People who keep a small aquarium at home have to draw off some water every week or two, and take the waste out of the gravel with it. Many still start a siphon by mouth. They need a hand-primed gravel siphon that one person can start, slow, pause and restart over a bucket on the floor, without wet sleeves. It must not draw in young fish or ordinary gravel, and should also sweep corners and open areas. It must come apart by hand for rinsing.

This is a cheap product for pet shops, so cost matters a great deal, but it should last for years. Its hose must be the trade's standard 12 mm bore, 16 mm outside, so that owners can replace it.

The maker is a general plastics firm with a toolroom. It moulds, extrudes, machines, welds and assembles plastics and rubber, and buys in stock sections, springs, fasteners, pressings and packaging.

| Need | Target or limit |
|---|---|
| Volume | 200,000 sets a year |
| Water depth cleaned with a dry hand | 300 mm |
| Outlet below the water surface, from that tank | at least 0.8 m |
| Flow at a drop of 0.6 m | at least 3 l/min |
| Starting | at most 6 strokes, at most 60 N by hand |
| Largest thickness to grip | 75 mm |
| Gravel kept out in general cleaning | 2.5 mm and larger |
| Width swept in one pass | at least 40 mm |
| Setting the flow | at most 15 N by finger; stays as set |
| Flow control forced at its end of travel | 45 N without damage |
| Pressure when pumped with the outlet shut | 20 kPa without leaks |
| Dry mass | at most 300 g |
| Water | fresh or salt, 5 to 40 °C |

---

**What 0.6 m of water will pay for**

Three litres a minute is 50 ml/s. Through a 9 mm hole that is 0.79 m/s, a velocity head of 32 mm, so a 0.6 m drop pays for about 19 of them. Through a 6 mm hole each costs 160 mm, and fewer than four are left for valves, flow control, hose and tips. So I keep every round passage at 9 mm or more.

Pressure is modest: about 10 kPa of standing water, and 20 kPa when somebody squeezes against a shut outlet. The hard parts are leaks, hand force and grit.

**Starting it**

A piston pump would give a definite stroke, but it needs one hand on the barrel, one on the rod, and a sliding seal in gritty water. A loose valve at the tip, started by shaking, stirs up the bed. I choose a squeeze bulb in line with the hose, between two one-way valves. A bulb on a side branch would spare the running water the valves, but needs a tee and a way to close it.

The bulb goes at the bucket end. By the tank, 0.8 m of water hanging below it would pull on it with 8 kPa while it runs. Here its middle is 193 mm above the spout's end, so the pull is under 2 kPa.

The bulb is 64.5 mm across and 121 mm long between its housings, and holds about 240 ml. Hose and tube hold about 155 ml, so strokes of 50 ml should start it in three to five. Twelve ring ribs in a 1.2 mm wall spring it round again. The material is soft PVC, 88 Shore A, about 25 MPa, for which I estimate 25 to 45 N. Low-density polyethylene is roughly eight times as stiff, and would need over 200 N. The bulb is blow moulded, because a core of its inside size could not leave through a 20.5 mm neck.

**Valves that can be rinsed**

Each valve is a silicone disc, 13 mm across and 1.5 mm thick, over a 9.5 mm port. It overlaps the port by 1.75 mm and swings on its own thin hinge. A ball would need a cage that catches waste. The flap's barbed tang pulls through a slot in a polypropylene seat, so there is no pin or glue.

The bulb could be glued to its housings, but then nobody could clean the valves. A snap bead on a soft neck holds, but does not draw the joint tight. I use a thread of 3 mm pitch. It draws the neck's end up a 45 degree cone on the valve seat, which pinches the 1.15 mm neck wall against the housing by 0.3 mm. The seat also lies inside the neck along the thread, so the neck cannot duck inward out of its groove. Both necks are alike, and the bulb goes back either way round.

This joint depends on the neck's size. I allow the neck to be no more than 0.42 mm under size, which is close for blow moulding, so the bore is machined and the outside gauged. The housings' grooves run on for 0.4 turn, so that a thin neck can be screwed further until it seals.

**Slowing and pausing the water**

A pinch clamp on the hose has to flatten two 2 mm walls and leaves a set in them. I prefer a quarter-turn tap with its lever in line with the flow when open. A bare taper plug is the cheapest, but 0.1 mm of interference on 19 mm strains a 2 mm polypropylene barrel by up to 0.5%. That is about 1 MPa on the plug and more than 1 N m to turn, and moulding scatter is as large as the fit.

So the acetal plug runs 0.1 mm a side clear, and an EPDM lining does the sealing. Its beads are 1.6 mm thick in a 1.3 mm space, a squeeze of 19%. I estimate 0.1 N m when greased, and up to 0.26 N m with scatter. The barrel is blind, so only one end needs a seal.

The tap is moulded apart from the outlet housing, since one tool would need a stripped thread, a cross barrel and a long spout together. The two are spin welded on a shear joint 1.5 mm long, about 12.4 mm across. If somebody unscrews the housing by the tap with 0.8 N m, the weld sees about 2 MPa.

**Two ends for the gravel**

One slit, 45 mm wide and 2 mm high, would keep 2.5 mm gravel out and sweep a wide strip. But it opens only 90 mm², clogs with coarse waste, and puts all the pull on one line, where a small fish can be held. So I supply two push-on tips. The strainer has forty slots, 1.8 mm wide at their roots and about 1.9 mm through the wall. They open over 400 mm², more than four times the tube's 95 mm², so the pull on a small fish is spread. The flat nozzle has a mouth 45 mm wide with a 3.5 mm gap that closes to about 3 mm inside. Left open, it would let in fish and stones up to about 3 mm, against the strainer's 1.9 mm, and a stone between 3 and 3.5 mm could lodge in it. So a grille fills the mouth, flush with its lips: one long bar, 0.9 mm thick, on five ribs. It leaves twelve gaps, 1.3 mm high and 6.2 mm wide, which open 97 mm², about as much as the tube. It is moulded apart and welded in, because the nozzle's core leaves through the mouth.

Both fit a clear, rigid PVC tube, 13 mm outside, 1 mm wall, 370 mm long. The user sees the dirt rise in it and has something stiff to steer with. Three ribs in each socket grip it, so a tip pulls off by hand.

**Making and assembling**

At 200,000 a year each shaped piece earns its own tool. Housings, seats, tap body, tips, grille and hose sleeves are injection moulded in polypropylene, which is cheap and does not mind salt water, and the tap's plug in acetal. Their cores are drafted and draw straight out, except that the housings' threads have to strip off theirs. Flaps and tap lining are compression moulded. The tube is sawn from stock. The only piece bought ready made is the 12/16 hose, cut to about 1,070 mm. Its ends stretch over the tube and a barbed spigot, and a polypropylene sleeve squeezes each.

Flaps are pulled into their seats, and one valve is pressed into the inlet housing. The sleeves go on the hose first, then its warmed ends go over tube and spigot, and the sleeves are pushed home. The bulb is screwed into the inlet housing at 0.8 N m. The tap is welded to the outlet housing, lining and plug go in, the plug snapping behind two ledges, and the second valve follows. That housing is screwed onto the bulb at the same torque, with both flaps facing the spout, and each set is tested for suction, leaks and shut-off. The strainer goes on. The grille is welded into the nozzle's mouth by ultrasound, and the nozzle is packed beside the strainer.

**Against the brief**

Volume and cost: not shown yet; cycle times, cavities and the price of a set have to be worked out, above all for boring 400,000 necks a year. Depth: met; tube and strainer reach 414 mm, the nozzle about 410, which leaves 110 mm above 300 mm of water. Drop: met at about 1.0 m, after a hose bend of 64 mm radius over the rim; reaching 0.2 m farther into the tank still leaves 0.8 m. Flow: I estimate 4 l/min; to be tested. Strokes and hand force: to be tested, above all at 5 °C, where soft PVC stiffens. From 45 N it may stiffen by only a third before it passes 60 N; if it does, the bulb needs a thinner wall or a softer compound. Grip: met, 64.5 mm. Gravel: met with both tips, whose gaps are about 1.9 mm and 1.3 mm. Young fish: the strainer stops those thicker than about 1.9 mm, and the nozzle's grille those thicker than (3.5 - 0.9) / 2 = 1.3 mm; both to be tested. The grille takes some flow, may clog sooner and can hold a small fish against it, so all three have to be tested. Sweep: met; the nozzle's gaps and the ribs between them span 6 x 6.2 + 5 x 1 = 42 mm.

Finger force: 0.26 N m at the lever's 23 mm end is 11 N; to be tested, as is holding a setting. Forced lever: 45 N at 27.5 mm is 1.24 N m, which puts about 12 MPa on the smaller stop; to be tested on the whole tap. Pressure: 20 kPa pushes each neck joint apart with only 8 N, but neck seals, weld and tap are to be tested for leaks. Mass: met, about 230 g, of which the hose is 110. Water: no metal anywhere, and materials that suit fresh and salt; met apart from the cold squeeze and the pinched necks, which may creep at 40 °C. Years of use: unproven until bulb, flap hinges, necks and lining have had a life test. Rinsing: tips pull off and housings unscrew, while the tap is flushed whole; this and changing the hose are to be tried by hand.

Some weak spots stay open. A valve seat's 0.04 mm press is smaller than moulding scatter, so it may come loose at rinsing, and the user must put it back with its flap toward the spout. It needs a catch in the housing and an arrow, neither of which is in the model yet. The nozzle's grille does not come out, so grit of about 1.3 mm that lodges in it has to be flushed out from the socket's side; I have to ask the buyer whether that is enough. A tip held only by friction can twist on the tube, so the ribs' bite has to be set to keep the nozzle level as it sweeps.

design.py (build123d, millimetres) builds the pieces and their assembly, and ends with product, the parts list, where each made piece names the folder of its shop programs. Its other words: bodies: what moves as one, the first standing still; joins: how the copies of a body hold; joints: a tree, each at 0 in the pose drawn; holds_by: the pair that keeps a setting, or hand, or load; flexible: thin and springy; stops: copies that meet at the end of a range; order: each copy with the way it comes from, and how far; show: about six seconds of the product at work; comes_out: pulls right out; beside: lies by the product; tube: a soft hose that may be pinched shut; limbs: a latch, tab or flap that bends as part of its piece; yearly: how many are made in a year; spec: the ratings, loads, sizes and flows of such a product; lead: screwed in along its way; tolerances: datums, sizes and fits that matter, by piece.

FILE: design.py
"""Aquarium gravel siphon with a priming bulb. The X axis of each made piece runs along the flow."""
from math import cos, degrees, radians, sin, sqrt, tan

from build123d import *


DRAFT, LONG_DRAFT = 1, 0.6  # degrees on walls, and on long core pins
TAPER, LONG_TAPER = tan(radians(DRAFT)), tan(radians(LONG_DRAFT))
WALL, EDGE_R = 2, 0.5
TIGHT = 0.04  # interference a side of seated faces; cones, barbs and squeezed walls do the holding
LEAD_IN = 0.5

# Hose, its sleeves, the intake tube and the socket of both tips
HOSE_D, HOSE_BORE = 16, 12  # standard 12/16 aquarium hose
SLEEVE_D, SLEEVE_L, SLEEVE_LIP_D, SLEEVE_LIP_L = 18, 9, 19, 1.5
SLEEVE_BORE = 16.4
TUBE_D, TUBE_WALL, TUBE_L = 13, 1, 370
HOSE_LAP = 20  # of the hose over the tube
TIP_D = 17
SOCKET_L, SOCKET_PLAY, TIP_BORE = 20, 0.15, 12
GRIPS, GRIP_W, GRIP_L, GRIP_BITE = 3, 1.2, 16, 0.12  # ribs that hold a tip on the tube

# Strainer
STRAINER_L, STRAINER_END_R, STRAINER_CROWN = 64, 2.5, 0.4
SLOT_W, SLOT_PITCH, SLOT_ROWS, SLOT_START = 1.8, 3.8, 10, 25
SPINE_W, SLOT_R = 3, 0.6

# Flat nozzle
NOZZLE_L, CONE_END, MOUTH_SAG = 61.5, 43, 1.2
FAN_START, FAN_ROOT_W, FAN_END, FAN_W = 13, 12, 63.5, 56  # corners of the fan before it is rounded
FAN_T, FAN_CORNER_R, FAN_EDGE_R, FAN_BLEND = 8, 4.5, 3.7, 4
MOUTH_W, MOUTH_GAP, MOUTH_L, THROAT_W = 45, 3.5, 5.5, 16  # the gap narrows to 3 behind the grille
GRILLE_L, GRILLE_MELT = 4, 0.2  # the grille's front edge is this much over size a side, and melts into the lips
BAR_T, BAR_RIB, BAR_GAPS, BAR_GAP_W = 0.9, 1, 6, 6.2  # gaps 1.3 high on either side of one long bar, less than SLOT_W

# Bulb
RIB_DS = (46.5, 53.5, 58.5, 61.5, 63.5, 64.5)  # from either end to the middle
RIB_PITCH, RIB_W, RIB_R = 9.4, 5.6, 3
GROOVE_W, GROOVE_DEPTH, GROOVE_R = 2.6, 3, 0.6
BULB_L, COLLAR_D, COLLAR_L, COLLAR_R = 121, 29, 2.5, 1.5
BULB_WALL = 1.2  # kept even by the parison's program
BULB_COMPOUND = "soft (plasticised) PVC, 88 Shore A, 25 MPa"
NECK_D, NECK_L, NECK_ROOT_R = 22.8, 10.5, 0.3
NECK_UNDER = 0.42  # neck and thread are gauged, like a bottle's, to this much under size
NECK_BORE = 20.5  # bored after blowing
THREAD_PITCH, THREAD_TURNS, THREAD_AT = 3, 2, 1.5  # the housings screw onto the necks
THREAD_H, THREAD_W, THREAD_PLAY = 0.6, 1.8, 0.03  # as high as strips from the housing's core
THREAD_SPARE = 0.4  # turns of groove past the thread's end, so that a thin neck screws on until it seals

# Housings
CUP_D, CUP_L, CUP_CONE, CUP_R = 27, 37, 2.5, 2.5
RIM_D, INLET_RIM_L, OUTLET_RIM_L = 30, 4.5, 2
STUB_D, STUB_END_D, STUB_L = 16, 15.5, 17
SPIGOT_D, BARB_D, BARB_TIP_D, BARB_L = 13, 13.5, 12.2, 5  # for 12/16 hose
THROAT_D = 9.5
TAP_SOCKET_D, TAP_SOCKET_L = 13, 14  # the tap is spin welded into it
SHEAR_STEP, SHEAR_L = 0.2, 1.5  # shear joint: a step deep in the socket, which melts against the tap's spigot

# Check valves
SEAT_L, SEAT_WALL, PLATE_T = 21, 1.2, 1.4
SEAT_DRAFT = 0.75  # slight, so that the seat backs the neck closely under its thread
FLANGE_D, FLANGE_T = 22.5, 1.2  # trapped between the neck and the cup's shoulder, with a sealing cone on either side
GATE_FLAT = 0.5  # sinks the gate's vestige below the flange's rim
WEDGE_L, WEDGE_H, NECK_SQUEEZE = 0.7, 0.7, 0.3  # the thread draws the neck's end up this cone, which pinches it against the cup
FLANGE_AT = NECK_L + WEDGE_L * (1 - (NECK_SQUEEZE - TIGHT) / WEDGE_H) + FLANGE_T / 2
PORT_D, PORT_DROP = 9.5, 0.5  # the port lies off centre, to leave room for the hinge
FLAP_D, FLAP_T, FLAP_SET, FLAP_OPENS = 13, 1.5, 2, 60  # moulded FLAP_SET degrees past shut
HINGE_W, HINGE_T, HINGE_L = 6, 0.8, 1
SLOT_FOR_TANG, TANG_SQUEEZE, TANG_PULL = (4, 1.3), 0.1, 0.2  # the tang is TANG_PULL shorter than the plate is thick
TANG_L, TANG_AT, TANG_BARB = 5, 8.2, 0.6
TAIL_W, TAIL_T, TAIL_L = 3, 1, 15  # passes the slot freely, to pull the barb through by
ROOT_H, ROOT_T = 2.4, 1.2
HINGE_AT = TANG_AT - (ROOT_H + HINGE_L) / 2

# Tap
BARREL_D, BARREL_TOP, BARREL_RIM, BARREL_R = 23, 11.5, -13.5, 1
RECESS_D, RECESS_DEPTH = 10.5, 0.3
SEAM_STEP, SPOUT_SEAM = 0.15, 24  # fine steps round the barrel's end and round the spout
TAP_SHOULDER, SPOUT_L, PIPE_D, SPOUT_D = 14, 65, 15.5, 14
TAP_BORE = 9.3
BARREL_BORE, PLUG_PLAY = 19, 0.1  # the plug runs clear of the barrel, and touches only the seal's beads
PLUG_BEAD, PLUG_BEAD_AT = 0.5, 2.8
PLUG_PORT, PORT_EDGE_R, NOSE_L = 9, 0.5, 2  # rounded ports and a tapered nose ride over the beads
HOLLOW_D, POCKET_D = 12, 14.8
SEAL_AT, SEAL_WALL = 5.9, 1.2  # the seal lines the barrel from beyond the snap windows to its end
BEAD_R, BEAD_H, PORT_BEAD_D = 0.55, 0.4, 10.8  # the plug squeezes wall and bead by 0.3, or 19%
SEAL_COMPOUND = "EPDM, 50 Shore A; its beads take silicone grease at assembly"
KEY_W, KEY_H, KEY_L, KEY_PLAY = 1.4, 1.1, 12, 0.05  # ribs in the barrel that keep the seal from turning
LEDGE_W, WINDOW_H = 5, 2.1
LEVER_W, LEVER_T, LEVER_TAIL, LEVER_TIP = 12, 3.6, 27.5, 23
TAIL_R, POINT_L, HEAD_D = 4.5, 7, 22
EYE_W, EYE_L, EYE_AT = 3.5, 11, 19
LUG_W, LUG_H, LUG_FROM = 3, 2.8, 12
STOP_R, HEEL_L = 16, 4
TAP_TURN = 90
BARREL_L = BARREL_TOP - BARREL_RIM
BORE_L = BARREL_L - WALL
BEAD_IN = SEAL_WALL + BEAD_H - BEAD_R  # from the barrel to the middle of a bead
PLUG_L = BORE_L - LEAD_IN
UPRIGHT = Pos(0, 0, BARREL_RIM) * Rot(0, -90, 0)  # turns X up the barrel from its rim

PUMP = Pos(74, -78, max(RIB_DS) / 2) * Rot(0, 0, 24)
INLET = PUMP * Pos(-BULB_L / 2, 0, 0) * Rot(0, 0, 180)
OUTLET = PUMP * Pos(BULB_L / 2, 0, 0)
SEATS = [PUMP * Pos(side * (BULB_L / 2 + FLANGE_AT), 0, 0) for side in (-1, 1)]  # both face downstream
FLAPS = [seat * Pos(SEAT_L / 2, 0, -PORT_DROP) for seat in SEATS]
TAP = OUTLET * Pos(CUP_L + STUB_L + TAP_SHOULDER, 0, 0) * Rot(23, 0, 0)
SPIGOT_TIP = INLET * Pos(CUP_L + STUB_L + SLEEVE_L, 0, 0)
TUBE_DIP = degrees((SLEEVE_LIP_D - TIP_D) / 2 / (TUBE_L + STRAINER_L - SOCKET_L - HOSE_LAP))
TUBE = Pos(-155, 38.2, SLEEVE_LIP_D / 2) * Rot(0, 0, 7.7) * Rot(0, TUBE_DIP, 0)
SLEEVES = [SPIGOT_TIP * Rot(0, 0, 180), TUBE * Pos(HOSE_LAP - SLEEVE_L, 0, 0)]
STRAINER = TUBE * Pos(TUBE_L - SOCKET_L, 0, 0) * Rot(50, 0, 0)
NOZZLE = Pos(166.5, 121.5, 10.5) * Rot(0, 0, 4) * Rot(0, 6, 0)
COIL = [(-84, -146, 29), (-146, -151, 21), (-203, -136, 14), (-248, -99, 9.5), (-265, -42, 8.5), (-245, 14, 12),
        (-200, 51, 20), (-146, 63, 24.5), (-94, 49, 24), (-58, 10, 19), (-50, -41, 13), (-68, -88, 9.5),
        (-103, -122, 8.5), (-149, -134, 8), (-195, -121, 8), (-226, -87, 8), (-235, -42, 8), (-219, -1, 8.5), (-192, 24.5, 9)]


def point(place, x=0, y=0, z=0):
    return (place * Pos(x, y, z)).position


def way(place, x=0, y=0, z=0):
    return point(place, x, y, z) - place.position


def outline(*corners):
    """A face through corners (x, y) or (x, y, fillet radius)."""
    with BuildSketch() as face:
        with BuildLine():
            FilletPolyline([c[:2] for c in corners], radius=[c[2] if len(c) == 3 else 0 for c in corners], close=True)
        make_face()
    return face.sketch


def half_section(*corners):
    """The outline closed to the X axis, to be revolved."""
    return outline((corners[0][0], 0), *corners, (corners[-1][0], 0))


def tip_socket():
    """The room for the 13 mm tube. Three ribs grip the tube and flex it, so a tip holds and still pulls off by hand."""
    r = TUBE_D / 2 + SOCKET_PLAY
    mouth = r + SOCKET_L * LONG_TAPER
    grip = TUBE_D / 2 - GRIP_BITE
    with BuildPart() as room:
        revolve(half_section((0, mouth), (SOCKET_L, r)), Axis.X)
        rib = outline((SOCKET_L - GRIP_L, mouth), (SOCKET_L - GRIP_L + WALL, grip + (GRIP_L - WALL) * LONG_TAPER), (SOCKET_L, grip), (SOCKET_L, mouth))
        for k in range(GRIPS):
            extrude(Rot(90 + k * 360 / GRIPS, 0, 0) * rib, GRIP_W / 2, both=True, mode=Mode.SUBTRACT)
    return room.part


def make_tube():
    with BuildPart() as tube:
        with BuildSketch(Plane.YZ):
            Circle(TUBE_D / 2)
            Circle(TUBE_D / 2 - TUBE_WALL, mode=Mode.SUBTRACT)
        extrude(amount=TUBE_L)
    return tube.part


def hose_line():
    """The hose's centre line: two tangent arcs from each point of the coil to the next."""
    points = [SPIGOT_TIP.position, *map(Vector, COIL), TUBE.position]
    ways = [((b - a).normalized() + (c - b).normalized()).normalized() for a, b, c in zip(points, points[1:], points[2:])]
    ways = [way(SPIGOT_TIP, x=1), *ways, way(TUBE, x=1)]
    with BuildLine() as line:
        for a, b, s, t in zip(points, points[1:], ways, ways[1:]):
            chord, turn = b - a, 2 - 2 * s.dot(t)
            leg = (sqrt(chord.dot(s + t) ** 2 + turn * chord.dot(chord)) - chord.dot(s + t)) / turn
            joint = (a + b + (s - t) * leg) / 2
            TangentArc(a, joint, tangent=s)
            TangentArc(b, joint, tangent=-t)
    return line.wire()


def hose_end(*stem):
    """The hose's wall as fitted, its 12 bore stretched over corners (x, diameter). It keeps its area, so the outside swells."""
    outside = [(x, sqrt(d ** 2 + HOSE_D ** 2 - HOSE_BORE ** 2) / 2) for x, d in stem]
    return outline((-2 * WALL, HOSE_D / 2 - LEAD_IN), *outside, *[(x, d / 2 - TIGHT) for x, d in stem[::-1]])


def make_hose():
    line = hose_line()
    barbed = hose_end((0, BARB_TIP_D), (BARB_L, BARB_D), (BARB_L, SPIGOT_D), (SLEEVE_L, SPIGOT_D))
    plain = hose_end((0, TUBE_D), (HOSE_LAP, TUBE_D))
    with BuildPart() as hose:
        with BuildSketch(Plane(SPIGOT_TIP.position, z_dir=way(SPIGOT_TIP, x=1))):
            Circle(HOSE_D / 2)
            Circle(HOSE_BORE / 2, mode=Mode.SUBTRACT)
        sweep(path=line)
        for end, wall in ((SLEEVES[0], barbed), (TUBE, plain)):
            revolve(end * wall, Axis.X.located(end))
    return hose.part


def make_hose_sleeve():
    """Pushed lip first over the stretched end of the hose. The lip is flared inside."""
    r, lip, bore = SLEEVE_D / 2, SLEEVE_LIP_D / 2, SLEEVE_BORE / 2
    neck = SLEEVE_L - SLEEVE_LIP_L
    with BuildPart() as sleeve:
        revolve(half_section((0, r, 0.3), (neck, r + neck * LONG_TAPER), (neck, lip, 0.3), (SLEEVE_L, lip)), Axis.X)
        revolve(half_section((0, bore), (neck, bore + neck * LONG_TAPER, 2), (SLEEVE_L, bore + LEAD_IN)), Axis.X, mode=Mode.SUBTRACT)
    return sleeve.part


def strainer_room():
    socket, deep = tip_socket(), STRAINER_L - WALL
    with BuildPart() as room:
        add(socket)
        revolve(half_section((SOCKET_L, TIP_BORE / 2), (deep, TIP_BORE / 2 - (deep - SOCKET_L) * LONG_TAPER, 1)), Axis.X)
    return room.part


def slot_pair():
    """Two round-ended slots, one on either side of a spine."""
    with BuildPart() as slots:
        with BuildSketch(Plane.XY.offset(SPINE_W / 2)):
            with GridLocations(0, SPINE_W + TIP_D / 2, 1, 2):
                Rectangle(SLOT_W, TIP_D / 2)
        extrude(amount=TIP_D / 2, taper=-LONG_DRAFT)
        fillet(slots.edges(), SLOT_R)
    return slots.part


def make_strainer():
    room, slots = strainer_room(), slot_pair()
    with BuildPart() as strainer:
        revolve(half_section((0, TIP_D / 2, EDGE_R), (STRAINER_L - STRAINER_CROWN, TIP_D / 2, STRAINER_END_R), (STRAINER_L, 1)), Axis.X)
        add(room, mode=Mode.SUBTRACT)
        with Locations(*[Rot(turn, 0, 0) * Pos(SLOT_START + k * SLOT_PITCH, 0, 0) for turn in (0, 180) for k in range(SLOT_ROWS)]):
            add(slots, mode=Mode.SUBTRACT)
    return strainer.part


def nozzle_rooms():
    """The round room behind the socket, and the flat room behind the mouth."""
    socket = tip_socket()
    with BuildPart() as round_room:
        add(socket)
        revolve(half_section((SOCKET_L, TIP_BORE / 2), (CONE_END - 2 * WALL, MOUTH_GAP / 2 - LEAD_IN)), Axis.X)
    with BuildPart() as flat_room:
        for x, width in ((SOCKET_L + WALL, THROAT_W), (NOZZLE_L - MOUTH_L, MOUTH_W), (NOZZLE_L, MOUTH_W + LEAD_IN)):
            with BuildSketch(Plane.YZ.offset(x)):
                SlotOverall(width, MOUTH_GAP - 2 * (NOZZLE_L - x) * LONG_TAPER)
        loft(ruled=True)
    return round_room.part, flat_room.part


def mouth_cut():
    """What lies beyond the nozzle's slightly hollow mouth."""
    with BuildPart() as cut:
        with BuildSketch():
            with BuildLine():
                edge = SagittaArc((NOZZLE_L, -MOUTH_W / 2), (NOZZLE_L, MOUTH_W / 2), MOUTH_SAG)
                Polyline(edge @ 1, (NOZZLE_L, FAN_W / 2), (2 * NOZZLE_L, FAN_W / 2), (2 * NOZZLE_L, -FAN_W / 2), (NOZZLE_L, -FAN_W / 2), edge @ 0)
            make_face()
        extrude(amount=FAN_T, both=True)
    return cut.part


def nozzle_outside():
    with BuildPart() as body:
        plan = outline((FAN_START, -FAN_ROOT_W / 2), (FAN_END, -FAN_W / 2, FAN_CORNER_R), (FAN_END, FAN_W / 2, FAN_CORNER_R), (FAN_START, FAN_ROOT_W / 2))
        extrude(plan, FAN_T / 2, both=True)
        fillet([edge for edge in body.edges().filter_by(Plane.XY) if edge.center().X > FAN_START + 1], FAN_EDGE_R)
        revolve(half_section((0, TIP_D / 2, EDGE_R), (SOCKET_L + 1, TIP_D / 2, 30), (CONE_END, FAN_T / 2 - LEAD_IN)), Axis.X)
        fillet(body.edges(Select.NEW), FAN_BLEND)
    return body.part


def make_nozzle():
    outside, hollows = nozzle_outside(), [*nozzle_rooms(), mouth_cut()]
    with BuildPart() as nozzle:
        add(outside)
        for hollow in hollows:
            add(hollow, mode=Mode.SUBTRACT)
    return nozzle.part


def grille_gap():
    """The opening between two ribs, on one side of the grille's long bar. Bar and ribs thin inward, for draft."""
    with BuildPart() as gap:
        for deep in (MOUTH_L, -MOUTH_L):
            with BuildSketch(Plane.YZ.offset(NOZZLE_L - deep)):
                with Locations((0, BAR_T / 2 - deep * TAPER)):
                    Rectangle(BAR_GAP_W + 2 * deep * TAPER, FAN_T / 2, align=(Align.CENTER, Align.MIN))
        loft(ruled=True)
    return gap.part


def make_nozzle_grille():
    """Welded into the nozzle's mouth, flush with its lips. The back enters freely."""
    gap, beyond = grille_gap(), mouth_cut()
    with BuildPart() as grille:
        for deep, melt in ((GRILLE_L, -TIGHT), (0, GRILLE_MELT)):
            with BuildSketch(Plane.YZ.offset(NOZZLE_L - deep)):
                SlotOverall(MOUTH_W + LEAD_IN * (1 - deep / MOUTH_L) + 2 * melt, MOUTH_GAP - 2 * deep * TAPER + 2 * melt)
        loft(ruled=True)
        with Locations(*[Rot(turn, 0, 0) * Pos(0, (k - (BAR_GAPS - 1) / 2) * (BAR_GAP_W + BAR_RIB), 0) for turn in (0, 180) for k in range(BAR_GAPS)]):
            add(gap, mode=Mode.SUBTRACT)
        add(beyond, mode=Mode.SUBTRACT)
    return grille.part


def bulb_section(spare=0):
    """Half the bulb's outside; spare lengthens both necks."""
    shoulder = BULB_L / 2
    half = []
    for k, d in enumerate(reversed(RIB_DS)):
        x, crest, root = k * RIB_PITCH, d / 2, d / 2 - GROOVE_DEPTH
        half += [(x - GROOVE_W / 2, root, GROOVE_R), (x + GROOVE_W / 2, root, GROOVE_R),
                 (x + (RIB_PITCH - RIB_W) / 2, crest, RIB_R), (x + (RIB_PITCH + RIB_W) / 2, crest, RIB_R)]
    half += [(shoulder - COLLAR_L, COLLAR_D / 2, GROOVE_R), (shoulder, COLLAR_D / 2, COLLAR_R),
             (shoulder, NECK_D / 2, NECK_ROOT_R), (shoulder + NECK_L + spare, NECK_D / 2)]
    return half_section(*[(-x, *rest) for x, *rest in half[:0:-1]], *half[1:])


def thread(start, turns, play=0):
    """The right-hand thread of a neck along X, with flanks of 45 degrees; play widens it to the cup's groove."""
    root, crest, half = NECK_D / 2 - 0.2, NECK_D / 2 + THREAD_H + play, THREAD_W / 2 - THREAD_H + play
    foot = half + crest - root
    section = outline((root, -foot), (crest + 2 * half * TAPER, -half), (crest, half), (root, foot))
    with BuildPart() as ridge:
        with BuildLine() as path:
            Helix(THREAD_PITCH, turns * THREAD_PITCH, NECK_D / 2)
        sweep(Plane.XZ * section, path.line, is_frenet=True)
    return Plane.YZ.offset(start) * ridge.part


def bulb_threads():
    ridge = thread(BULB_L / 2 + THREAD_AT, THREAD_TURNS)
    return [ridge, Rot(0, 0, 180) * ridge]


def make_bulb():
    threads = bulb_threads()
    with BuildSketch() as wall:
        add(bulb_section(spare=4 * BULB_WALL))
        offset(amount=-BULB_WALL, kind=Kind.INTERSECTION, mode=Mode.SUBTRACT)
        with Locations((0, 2 * BULB_WALL)):
            Rectangle(BULB_L + 2 * NECK_L, RIB_DS[-1], align=(Align.CENTER, Align.MIN), mode=Mode.INTERSECT)
    with BuildPart() as bulb:
        revolve(wall.sketch, Axis.X)
        add(threads)
        Cylinder(NECK_BORE / 2, BULB_L + 2 * NECK_L, rotation=(0, 90, 0), mode=Mode.SUBTRACT)
    return bulb.part


def cup_outside(rim_l):
    """Corners of a housing's rim, cup and stub."""
    return [(0, RIM_D / 2), (rim_l, RIM_D / 2 - rim_l * TAPER, EDGE_R), (rim_l, CUP_D / 2, EDGE_R),
            (CUP_L - CUP_CONE, CUP_D / 2 - CUP_L * TAPER, CUP_R), (CUP_L, STUB_D / 2, 1), (CUP_L + STUB_L, STUB_END_D / 2)]


def seat_end(length):
    """Corners of either end of a valve seat, from its flange to that length from its middle."""
    r, foot = NECK_BORE / 2 + TIGHT, FLANGE_T / 2 + WEDGE_L
    return [(FLANGE_T / 2, r + WEDGE_H), (foot, r), (length, r - (length - foot) * tan(radians(SEAT_DRAFT)))]


def cup_inside():
    """Corners of the neck's socket, the shoulder behind the valve seat, and the chamber that grips the seat."""
    r, shoulder, floor = NECK_D / 2, FLANGE_AT + FLANGE_T / 2, CUP_L - WALL
    socket = [(0, r + THREAD_H + 0.2), *[(x, r + (NECK_L - x) * LONG_TAPER) for x in (1, shoulder)]]
    chamber = [(FLANGE_AT + x, radius - TIGHT) for x, radius in seat_end(floor - CUP_CONE / 2 - FLANGE_AT)]
    return [*socket, *chamber[:-1], (*chamber[-1], 1), (floor + CUP_CONE / 2, THROAT_D / 2)]


def housing(outside, bore):
    """A cup that screws onto either neck of the bulb, and comes off with its valve for rinsing."""
    groove = thread(THREAD_AT - THREAD_PITCH, 1 + THREAD_TURNS + THREAD_SPARE, THREAD_PLAY)
    with BuildPart() as cup:
        revolve(half_section(*outside), Axis.X)
        revolve(half_section(*cup_inside(), *bore), Axis.X, mode=Mode.SUBTRACT)
        add(groove, mode=Mode.SUBTRACT)
    return cup.part


def make_inlet_housing():
    stub_end = CUP_L + STUB_L
    tip = stub_end + SLEEVE_L
    spigot = [(stub_end, SPIGOT_D / 2), (tip - BARB_L, SPIGOT_D / 2), (tip - BARB_L, BARB_D / 2), (tip, BARB_TIP_D / 2)]
    return housing([*cup_outside(INLET_RIM_L), *spigot], [(tip, THROAT_D / 2 + (tip - CUP_L) * LONG_TAPER)])


def make_outlet_housing():
    """The socket guides the tap's spigot onto the shear step, and leaves room for the flash beyond its tip."""
    land = TAP_SOCKET_L - SHEAR_L
    steps = [(TAP_SOCKET_L + LEAD_IN, SHEAR_STEP), (land, SHEAR_STEP), (land - LEAD_IN, 0), (0, 0)]
    return housing(cup_outside(OUTLET_RIM_L), [(CUP_L + STUB_L - deep, TAP_SOCKET_D / 2 - deep * TAPER - step) for deep, step in steps])

def seat_room():
    r = NECK_BORE / 2 - SEAT_WALL
    with BuildPart() as room:
        revolve(half_section((-SEAT_L / 2, r + (SEAT_L - PLATE_T) * LONG_TAPER), (SEAT_L / 2 - PLATE_T, r, 0.3)), Axis.X)
    return room.part


def make_valve_seat():
    """A thimble with two like ends: one is pressed into a housing, the other backs the bulb's neck. The flap lies outside its plate."""
    wedge, foot, tip = seat_end(SEAT_L / 2)
    half = [(FLANGE_T / 2, FLANGE_D / 2), wedge, foot, (*tip, EDGE_R)]
    room = seat_room()
    with BuildPart() as seat:
        revolve(half_section(*[(-x, *rest) for x, *rest in half[::-1]], *half), Axis.X)
        add(room, mode=Mode.SUBTRACT)
        split(bisect_by=Plane.XZ.offset(GATE_FLAT - FLANGE_D / 2))
        with Locations((SEAT_L / 2, 0, -PORT_DROP)):
            Cylinder(PORT_D / 2, 4 * PLATE_T, rotation=(0, 90, 0), mode=Mode.SUBTRACT)
            with Locations((0, 0, TANG_AT)):
                Box(4 * PLATE_T, *SLOT_FOR_TANG, mode=Mode.SUBTRACT)
    return seat.part

def make_valve_flap():
    """A disc that its hinge presses flat on the seat. Its tail pulls a barbed tang through the seat's slot."""
    width, thick = (size + 2 * TANG_SQUEEZE for size in SLOT_FOR_TANG)
    catch = PLATE_T - TANG_PULL
    on_face = (Align.MIN, Align.CENTER, Align.CENTER)
    bend = HINGE_AT - HINGE_L / 2
    with BuildPart() as flap:
        with BuildSketch(Pos(0, 0, bend) * Rot(0, FLAP_SET, 0) * Pos(0, 0, -bend) * Plane.YZ.location):
            Circle(FLAP_D / 2)
        extrude(amount=FLAP_T)
        with Locations((0, 0, HINGE_AT)):
            Box(3 * FLAP_T, FLAP_D, HINGE_L, mode=Mode.SUBTRACT)
            Box(HINGE_T, HINGE_W, HINGE_L, align=on_face)
        with Locations((0, 0, TANG_AT)):
            Box(ROOT_T, HINGE_W, ROOT_H, align=on_face)
            Box(catch, width, thick, align=(Align.MAX, Align.CENTER, Align.CENTER))
        for x, w, t, barb in ((catch, width, thick, TANG_BARB), (catch + LEAD_IN, width, thick, TANG_BARB), (TANG_L, TAIL_W, TAIL_T, 0), (TAIL_L, TAIL_W, TAIL_T, 0)):
            with BuildSketch(Plane.YZ.offset(-x)):
                with Locations((0, TANG_AT - barb / 2)):
                    Rectangle(w, t + barb)
        loft(ruled=True)
    return flap.part


def bore_r(x, less=0):
    """The radius of the barrel's bore at x from its rim."""
    return BARREL_BORE / 2 - x * TAPER - less


def seal_keys(height, play=0):
    """Two ribs that rise from the barrel's end, between the ports."""
    top = BORE_L - KEY_L - play
    with BuildPart() as keys:
        rib = outline((top, bore_r(top, height)), (BORE_L, bore_r(BORE_L, height)), (BORE_L, bore_r(0)), (top, bore_r(0)))
        extrude(UPRIGHT * rib, KEY_W / 2 + play, both=True)
        mirror(about=Plane.XZ)
    return keys.part


def barrel_room():
    """The taper bore. Its mouth is widened for the plug's bead, except at two ledges under the pipes."""
    wide, ramp, keys = bore_r(0) + PLUG_BEAD + PLUG_PLAY, PLUG_BEAD_AT + WINDOW_H, seal_keys(KEY_H)
    with BuildPart() as room:
        revolve(UPRIGHT * half_section((0, wide), (ramp - 1, wide - ramp * TAPER), (ramp, bore_r(ramp))), Axis.Z)
        Box(BARREL_D, LEDGE_W, -2 * BARREL_RIM, mode=Mode.SUBTRACT)
        revolve(UPRIGHT * half_section((0, bore_r(0)), (BORE_L, bore_r(BORE_L))), Axis.Z)
        add(keys, mode=Mode.SUBTRACT)
    return room.part


def tap_passage():
    back = TAP_SHOULDER + TAP_SOCKET_L
    with BuildPart() as passage:
        revolve(half_section((-back, TAP_BORE / 2 + back * LONG_TAPER), (0, TAP_BORE / 2), (SPOUT_L, TAP_BORE / 2 + SPOUT_L * LONG_TAPER)), Axis.X)
    return passage.part


def make_tap_body():
    r, spigot = BARREL_D / 2, TAP_SOCKET_D / 2 + TIGHT
    seam = PIPE_D / 2 - SPOUT_SEAM * LONG_TAPER
    hollows = [tap_passage(), barrel_room()]
    with BuildPart() as tap:
        revolve(UPRIGHT * half_section((0, r), (BORE_L, r), (BORE_L, r - SEAM_STEP), (BARREL_L, r - SEAM_STEP, BARREL_R)), Axis.Z)
        revolve(half_section((-TAP_SHOULDER - TAP_SOCKET_L, spigot - TAP_SOCKET_L * TAPER, 0.4), (-TAP_SHOULDER, spigot),
                             (-TAP_SHOULDER, PIPE_D / 2 - TAP_SHOULDER * TAPER), (0, PIPE_D / 2),
                             (SPOUT_SEAM, seam), (SPOUT_SEAM, seam - SEAM_STEP), (SPOUT_L, SPOUT_D / 2, EDGE_R)), Axis.X)
        fillet(tap.edges(Select.NEW), BARREL_R)
        # One end of this pad stops the lever's heel when open, the other its rib when shut
        with BuildSketch(Plane.XY.offset(BARREL_RIM)):
            Circle(STOP_R)
            with Locations((-LUG_W / 2, -LEVER_W / 2)):
                Rectangle(STOP_R, STOP_R, align=Align.MAX, mode=Mode.INTERSECT)
        extrude(amount=PLUG_BEAD_AT)
        for hollow in hollows:
            add(hollow, mode=Mode.SUBTRACT)
        with Locations((0, 0, BARREL_TOP)):
            Cylinder(RECESS_D / 2, 2 * RECESS_DEPTH, mode=Mode.SUBTRACT)
        # The plug's bead snaps into a window over each ledge
        with Locations((0, 0, BARREL_RIM + PLUG_BEAD_AT)):
            Box(2 * BARREL_D, LEDGE_W, WINDOW_H, align=(Align.CENTER, Align.CENTER, Align.MIN), mode=Mode.SUBTRACT)
    return tap.part


def port_bead():
    """Half the bead round a port, which follows the curve of the bore."""
    circle = [(PORT_BEAD_D / 2 * sin(radians(angle)), PORT_BEAD_D / 2 * cos(radians(angle))) for angle in range(0, 181, 15)]
    points = [(sqrt(bore_r(z - BARREL_RIM, BEAD_IN) ** 2 - y ** 2), y, z) for y, z in circle]
    with BuildPart() as bead:
        with BuildLine() as path:
            for k in range(0, len(points) - 1, 2):
                ThreePointArc(*points[k:k + 3])
        with BuildSketch(Plane(points[0], x_dir=(1, 0, 0), z_dir=(0, 1, 0))):
            Circle(BEAD_R)
        sweep(path=path.wire())
    return bead.part


def make_tap_seal():
    """A rubber lining for the barrel, with a bead round each port and one round the plug's stem. It goes in before the plug, unsqueezed."""
    stem, bead, slots = SEAL_AT + 1.5 * BEAD_R, port_bead(), seal_keys(2 * SEAL_WALL, KEY_PLAY)
    with BuildPart() as seal:
        revolve(UPRIGHT * outline(*[(x, bore_r(x, less)) for x, less in ((SEAL_AT, 0), (BORE_L, 0), (BORE_L, SEAL_WALL), (SEAL_AT, SEAL_WALL))]), Axis.Z)
        with Locations((0, 0, BARREL_RIM + stem)):
            Torus(bore_r(stem, BEAD_IN), BEAD_R)
        Cylinder(TAP_BORE / 2, BARREL_D, rotation=(0, 90, 0), mode=Mode.SUBTRACT)
        for half in (bead, bead.mirror(Plane.XZ)):
            add(half)
            add(Rot(0, 0, 180) * half)
        add(slots, mode=Mode.SUBTRACT)
    return seal.part


def plug_room():
    r = HOLLOW_D / 2
    with BuildPart() as room:
        revolve(UPRIGHT * half_section((SEAL_AT, r - (PLUG_L - SEAL_AT) * TAPER, 1), (PLUG_L, r)), Axis.Z)
    return room.part


def make_tap_plug():
    room, catch, collar = plug_room(), PLUG_BEAD_AT + 2 * PLUG_PLAY, SEAL_AT - PLUG_PLAY
    # A collar with the snap bead, then a step down to the part that turns in the seal
    steps = [(0, 0), (catch, 0), (catch, PLUG_BEAD), (catch + PLUG_BEAD, PLUG_BEAD), (PLUG_BEAD_AT + WINDOW_H, 0), (collar, 0),
             (collar, -SEAL_WALL), (PLUG_L - NOSE_L, -SEAL_WALL), (PLUG_L, -SEAL_WALL - LEAD_IN)]
    with BuildPart() as plug:
        with BuildSketch(Plane.XY.offset(BARREL_RIM)):
            add(outline((-LEVER_TAIL, -LEVER_W / 2, TAIL_R), (LEVER_TIP - POINT_L, -LEVER_W / 2), (LEVER_TIP, -LUG_W / 2),
                        (LEVER_TIP, LUG_W / 2), (LEVER_TIP - POINT_L, LEVER_W / 2), (-LEVER_TAIL, LEVER_W / 2, TAIL_R)))
            Circle(HEAD_D / 2)
            with Locations((-EYE_AT, 0)):
                SlotOverall(EYE_L, EYE_W, mode=Mode.SUBTRACT)
        extrude(amount=-LEVER_T)
        with BuildSketch(Plane.XY.offset(BARREL_RIM)):
            with Locations((LUG_FROM, 0)):
                Rectangle(LEVER_TIP - LUG_FROM, LUG_W, align=(Align.MIN, Align.CENTER))
            with Locations((-LUG_FROM, -LEVER_W / 2)):  # the heel
                Rectangle(HEEL_L, HEEL_L, align=(Align.MAX, Align.MIN))
        extrude(amount=LUG_H)
        revolve(UPRIGHT * half_section(*[(x, bore_r(x, PLUG_PLAY) + rise) for x, rise in steps]), Axis.Z)
        Cylinder(PLUG_PORT / 2, BARREL_D, rotation=(0, 90, 0), mode=Mode.SUBTRACT)
        fillet(plug.edges(Select.NEW).filter_by(GeomType.BSPLINE), PORT_EDGE_R)
        add(room, mode=Mode.SUBTRACT)
        # The collar is cored from the lever's side
        revolve(UPRIGHT * half_section((-LEVER_T, POCKET_D / 2), (SEAL_AT - WALL, POCKET_D / 2 - (LEVER_T + SEAL_AT) * TAPER, 1)), Axis.Z, mode=Mode.SUBTRACT)
    return plug.part


if __name__ == "__main__":
    seat, flap, sleeve = make_valve_seat(), make_valve_flap(), make_hose_sleeve()
    assembly = Compound(children=[
        PUMP * make_bulb(),  # Bulb-1
        INLET * make_inlet_housing(),  # Inlet housing-1
        OUTLET * make_outlet_housing(),  # Outlet housing-1
        *[place * seat for place in SEATS],  # Valve seat
        *[place * flap for place in FLAPS],  # Valve flap
        TAP * make_tap_body(),  # Tap body-1
        TAP * make_tap_plug(),  # Tap plug-1
        TAP * make_tap_seal(),  # Tap seal-1
        Location() * make_hose(),  # Hose-1
        *[place * sleeve for place in SLEEVES],  # Hose sleeve
        TUBE * make_tube(),  # Intake tube-1
        STRAINER * make_strainer(),  # Strainer-1
        NOZZLE * make_nozzle(),  # Flat nozzle-1
        NOZZLE * make_nozzle_grille(),  # Nozzle grille-1
    ])

GREY = "#434a52 plastic"
DOWNSTREAM, UPSTREAM, ALONG_TUBE, UNDER_TAP = way(PUMP, x=1), way(PUMP, x=-1), way(TUBE, x=1), way(TAP, z=-1)
FLAP_BOX = [[-FLAP_T, -FLAP_D, -FLAP_D], [2 * FLAP_T, FLAP_D, HINGE_AT]]
OPEN = {"inlet flap": FLAP_OPENS, "outlet flap": FLAP_OPENS, "tap": 0}

product = {
    "name": "Aquarium gravel siphon",
    "yearly": 200000,
    "pieces": {
        "Bulb": {"folder": "bulb", "material": "soft PVC", "compound": BULB_COMPOUND, "finish": "#17191d plastic", "flexible": True},
        "Inlet housing": {"folder": "inlet_housing", "material": "PP", "finish": GREY},
        "Outlet housing": {"folder": "outlet_housing", "material": "PP", "finish": GREY},
        "Valve seat": {"folder": "valve_seat", "material": "PP", "finish": GREY},
        "Valve flap": {"folder": "valve_flap", "material": "silicone", "finish": "white rubber"},
        "Tap body": {"folder": "tap_body", "material": "PP", "finish": GREY},
        "Tap plug": {"folder": "tap_plug", "material": "acetal (POM)", "finish": "#2f353b plastic"},
        "Tap seal": {"folder": "tap_seal", "material": "rubber EPDM", "compound": SEAL_COMPOUND, "finish": "black rubber"},
        "Hose": {"bought": "aquarium hose 12/16, soft PVC", "material": "soft PVC", "finish": "#6e6348 translucent plastic", "tube": HOSE_D, "flexible": True, "grams": 110},
        "Hose sleeve": {"folder": "hose_sleeve", "material": "PP", "finish": "#585038 translucent plastic"},
        "Intake tube": {"folder": "intake_tube", "material": "PVC", "finish": "clear"},
        "Strainer": {"folder": "strainer", "material": "PP", "finish": GREY},
        "Flat nozzle": {"folder": "flat_nozzle", "material": "PP", "finish": GREY},
        "Nozzle grille": {"folder": "nozzle_grille", "material": "PP", "finish": GREY},
    },
    "bodies": {"siphon": ["Bulb-1"], "plug": ["Tap plug-1"], "tip": ["Strainer-1"]},
    "joins": [
        ["Valve flap-1", "Valve seat-1", "snap"], ["Valve flap-2", "Valve seat-2", "snap"],
        ["Valve seat-1", "Inlet housing-1", "press"], ["Valve seat-2", "Outlet housing-1", "press"],
        ["Valve seat-1", "Bulb-1", "press"], ["Valve seat-2", "Bulb-1", "press"],  # the housings' threads draw the necks onto the cones
        ["Tap body-1", "Outlet housing-1", "weld"],  # spin welded on the shear step, until the stub meets the tap's shoulder
        ["Tap plug-1", "Tap body-1", "snap"],
        ["Hose-1", "Inlet housing-1", "snap"],  # the hose stretches over a barb
        ["Hose-1", "Intake tube-1", "press"],
        ["Hose sleeve-1", "Hose-1", "press"], ["Hose sleeve-2", "Hose-1", "press"],  # the sleeves clamp the hose's soft wall
        ["Nozzle grille-1", "Flat nozzle-1", "weld"],  # by ultrasound, until the grille is flush with the lips
    ],
    "joints": [
        {"name": "tap", "type": "hinge", "on": "siphon", "moves": "plug", "at": TAP.position, "axis": UNDER_TAP,
         "range": [0, TAP_TURN], "holds_by": ["Tap plug-1", "Tap seal-1"]},
        # The strainer also twists on the tube, and the nozzle goes on in its place
        {"name": "tip", "type": "slide", "on": "siphon", "moves": "tip", "at": STRAINER.position, "axis": ALONG_TUBE,
         "range": [0, SOCKET_L + 5], "comes_out": True, "holds_by": ["Strainer-1", "Intake tube-1"]},
    ],
    "stops": [*[{"joint": "tap", "at": angle, "between": ["Tap plug-1", "Tap body-1"]} for angle in (0, TAP_TURN)],
              {"joint": "tip", "at": 0, "between": ["Strainer-1", "Intake tube-1"]}],
    "limbs": [{"name": name, "of": copy, "box": FLAP_BOX, "at": point(place, HINGE_T / 2, 0, HINGE_AT), "axis": way(place, y=-1), "range": [0, FLAP_OPENS]}
              for name, copy, place in (("inlet flap", "Valve flap-1", FLAPS[0]), ("outlet flap", "Valve flap-2", FLAPS[1]))],
    "spec": {
        "grams": 230,
        "loads": [*[{"in": copy, "bar": 0.2} for copy in ("Bulb-1", "Tap body-1")], {"joint": "tap", "newton_metres": 1.25}],
        "flows": [{"of": "water", "bar": 0.2, "bore": 9, "open": OPEN, "shut": OPEN | {"tap": TAP_TURN},
                   "in": point(TUBE, TUBE_L - 30), "out": point(TAP, SPOUT_L - 20)}],
    },
    "tolerances": {"Bulb": {"features": [{"at": [side * (BULB_L / 2 + NECK_L - 1), 0, NECK_D / 2], "size": [-NECK_UNDER, 0]} for side in (-1, 1)]}},
    "beside": ["Flat nozzle-1", "Nozzle grille-1"],
    "order": [
        # Both sleeves wait loose on the hose while its warmed ends are fitted, and are then pushed home
        {"put": ["Hose-1"]},
        {"put": ["Intake tube-1"], "from": ALONG_TUBE, "travel": HOSE_LAP + 5},
        {"group": "inlet", "steps": [
            {"put": ["Inlet housing-1"]},
            {"group": "inlet valve", "steps": [{"put": ["Valve seat-1"]}, {"put": ["Valve flap-1"], "from": DOWNSTREAM, "travel": 20}]},
            {"put": ["@inlet valve"], "from": DOWNSTREAM, "travel": 30}]},
        {"put": ["@inlet"], "from": DOWNSTREAM, "travel": 15},
        {"put": ["Hose sleeve-1"], "from": UPSTREAM, "travel": SLEEVE_L},
        {"put": ["Hose sleeve-2"], "from": -ALONG_TUBE, "travel": HOSE_LAP},
        {"put": ["Bulb-1"], "from": DOWNSTREAM, "travel": 24, "lead": THREAD_PITCH, "at": PUMP.position},
        {"group": "outlet", "steps": [
            {"put": ["Outlet housing-1"]},
            {"put": ["Tap body-1"], "from": DOWNSTREAM, "travel": 20},
            {"put": ["Tap seal-1"], "from": UNDER_TAP, "travel": 30},
            {"put": ["Tap plug-1"], "from": UNDER_TAP, "travel": 30},
            {"group": "outlet valve", "steps": [{"put": ["Valve seat-2"]}, {"put": ["Valve flap-2"], "from": DOWNSTREAM, "travel": 20}]},
            {"put": ["@outlet valve"], "from": UPSTREAM, "travel": 30}]},
        {"put": ["@outlet"], "from": DOWNSTREAM, "travel": 24, "lead": THREAD_PITCH, "at": PUMP.position},
        {"put": ["Strainer-1"], "from": ALONG_TUBE, "travel": 25},
        {"group": "nozzle", "steps": [
            {"put": ["Flat nozzle-1"]},
            {"put": ["Nozzle grille-1"], "from": way(NOZZLE, x=1), "travel": 10}]},
        {"put": ["@nozzle"], "from": [0, 1, 0], "travel": 30},
    ],
    "show": [
        {"move": {"outlet flap": FLAP_OPENS}, "seconds": 0.5},
        {"move": {"outlet flap": 0, "inlet flap": FLAP_OPENS}, "seconds": 0.5},
        {"move": OPEN, "seconds": 0.5},  # the siphon runs
        {"move": {"tap": TAP_TURN, "inlet flap": 0, "outlet flap": 0}, "seconds": 1.5},  # shut
        {"move": {"tip": SOCKET_L + 5}, "seconds": 0.8},  # the strainer is pulled off
        {"move": {"tip": 0}, "seconds": 0.8},
        {"move": OPEN, "seconds": 1.5},
    ],
}
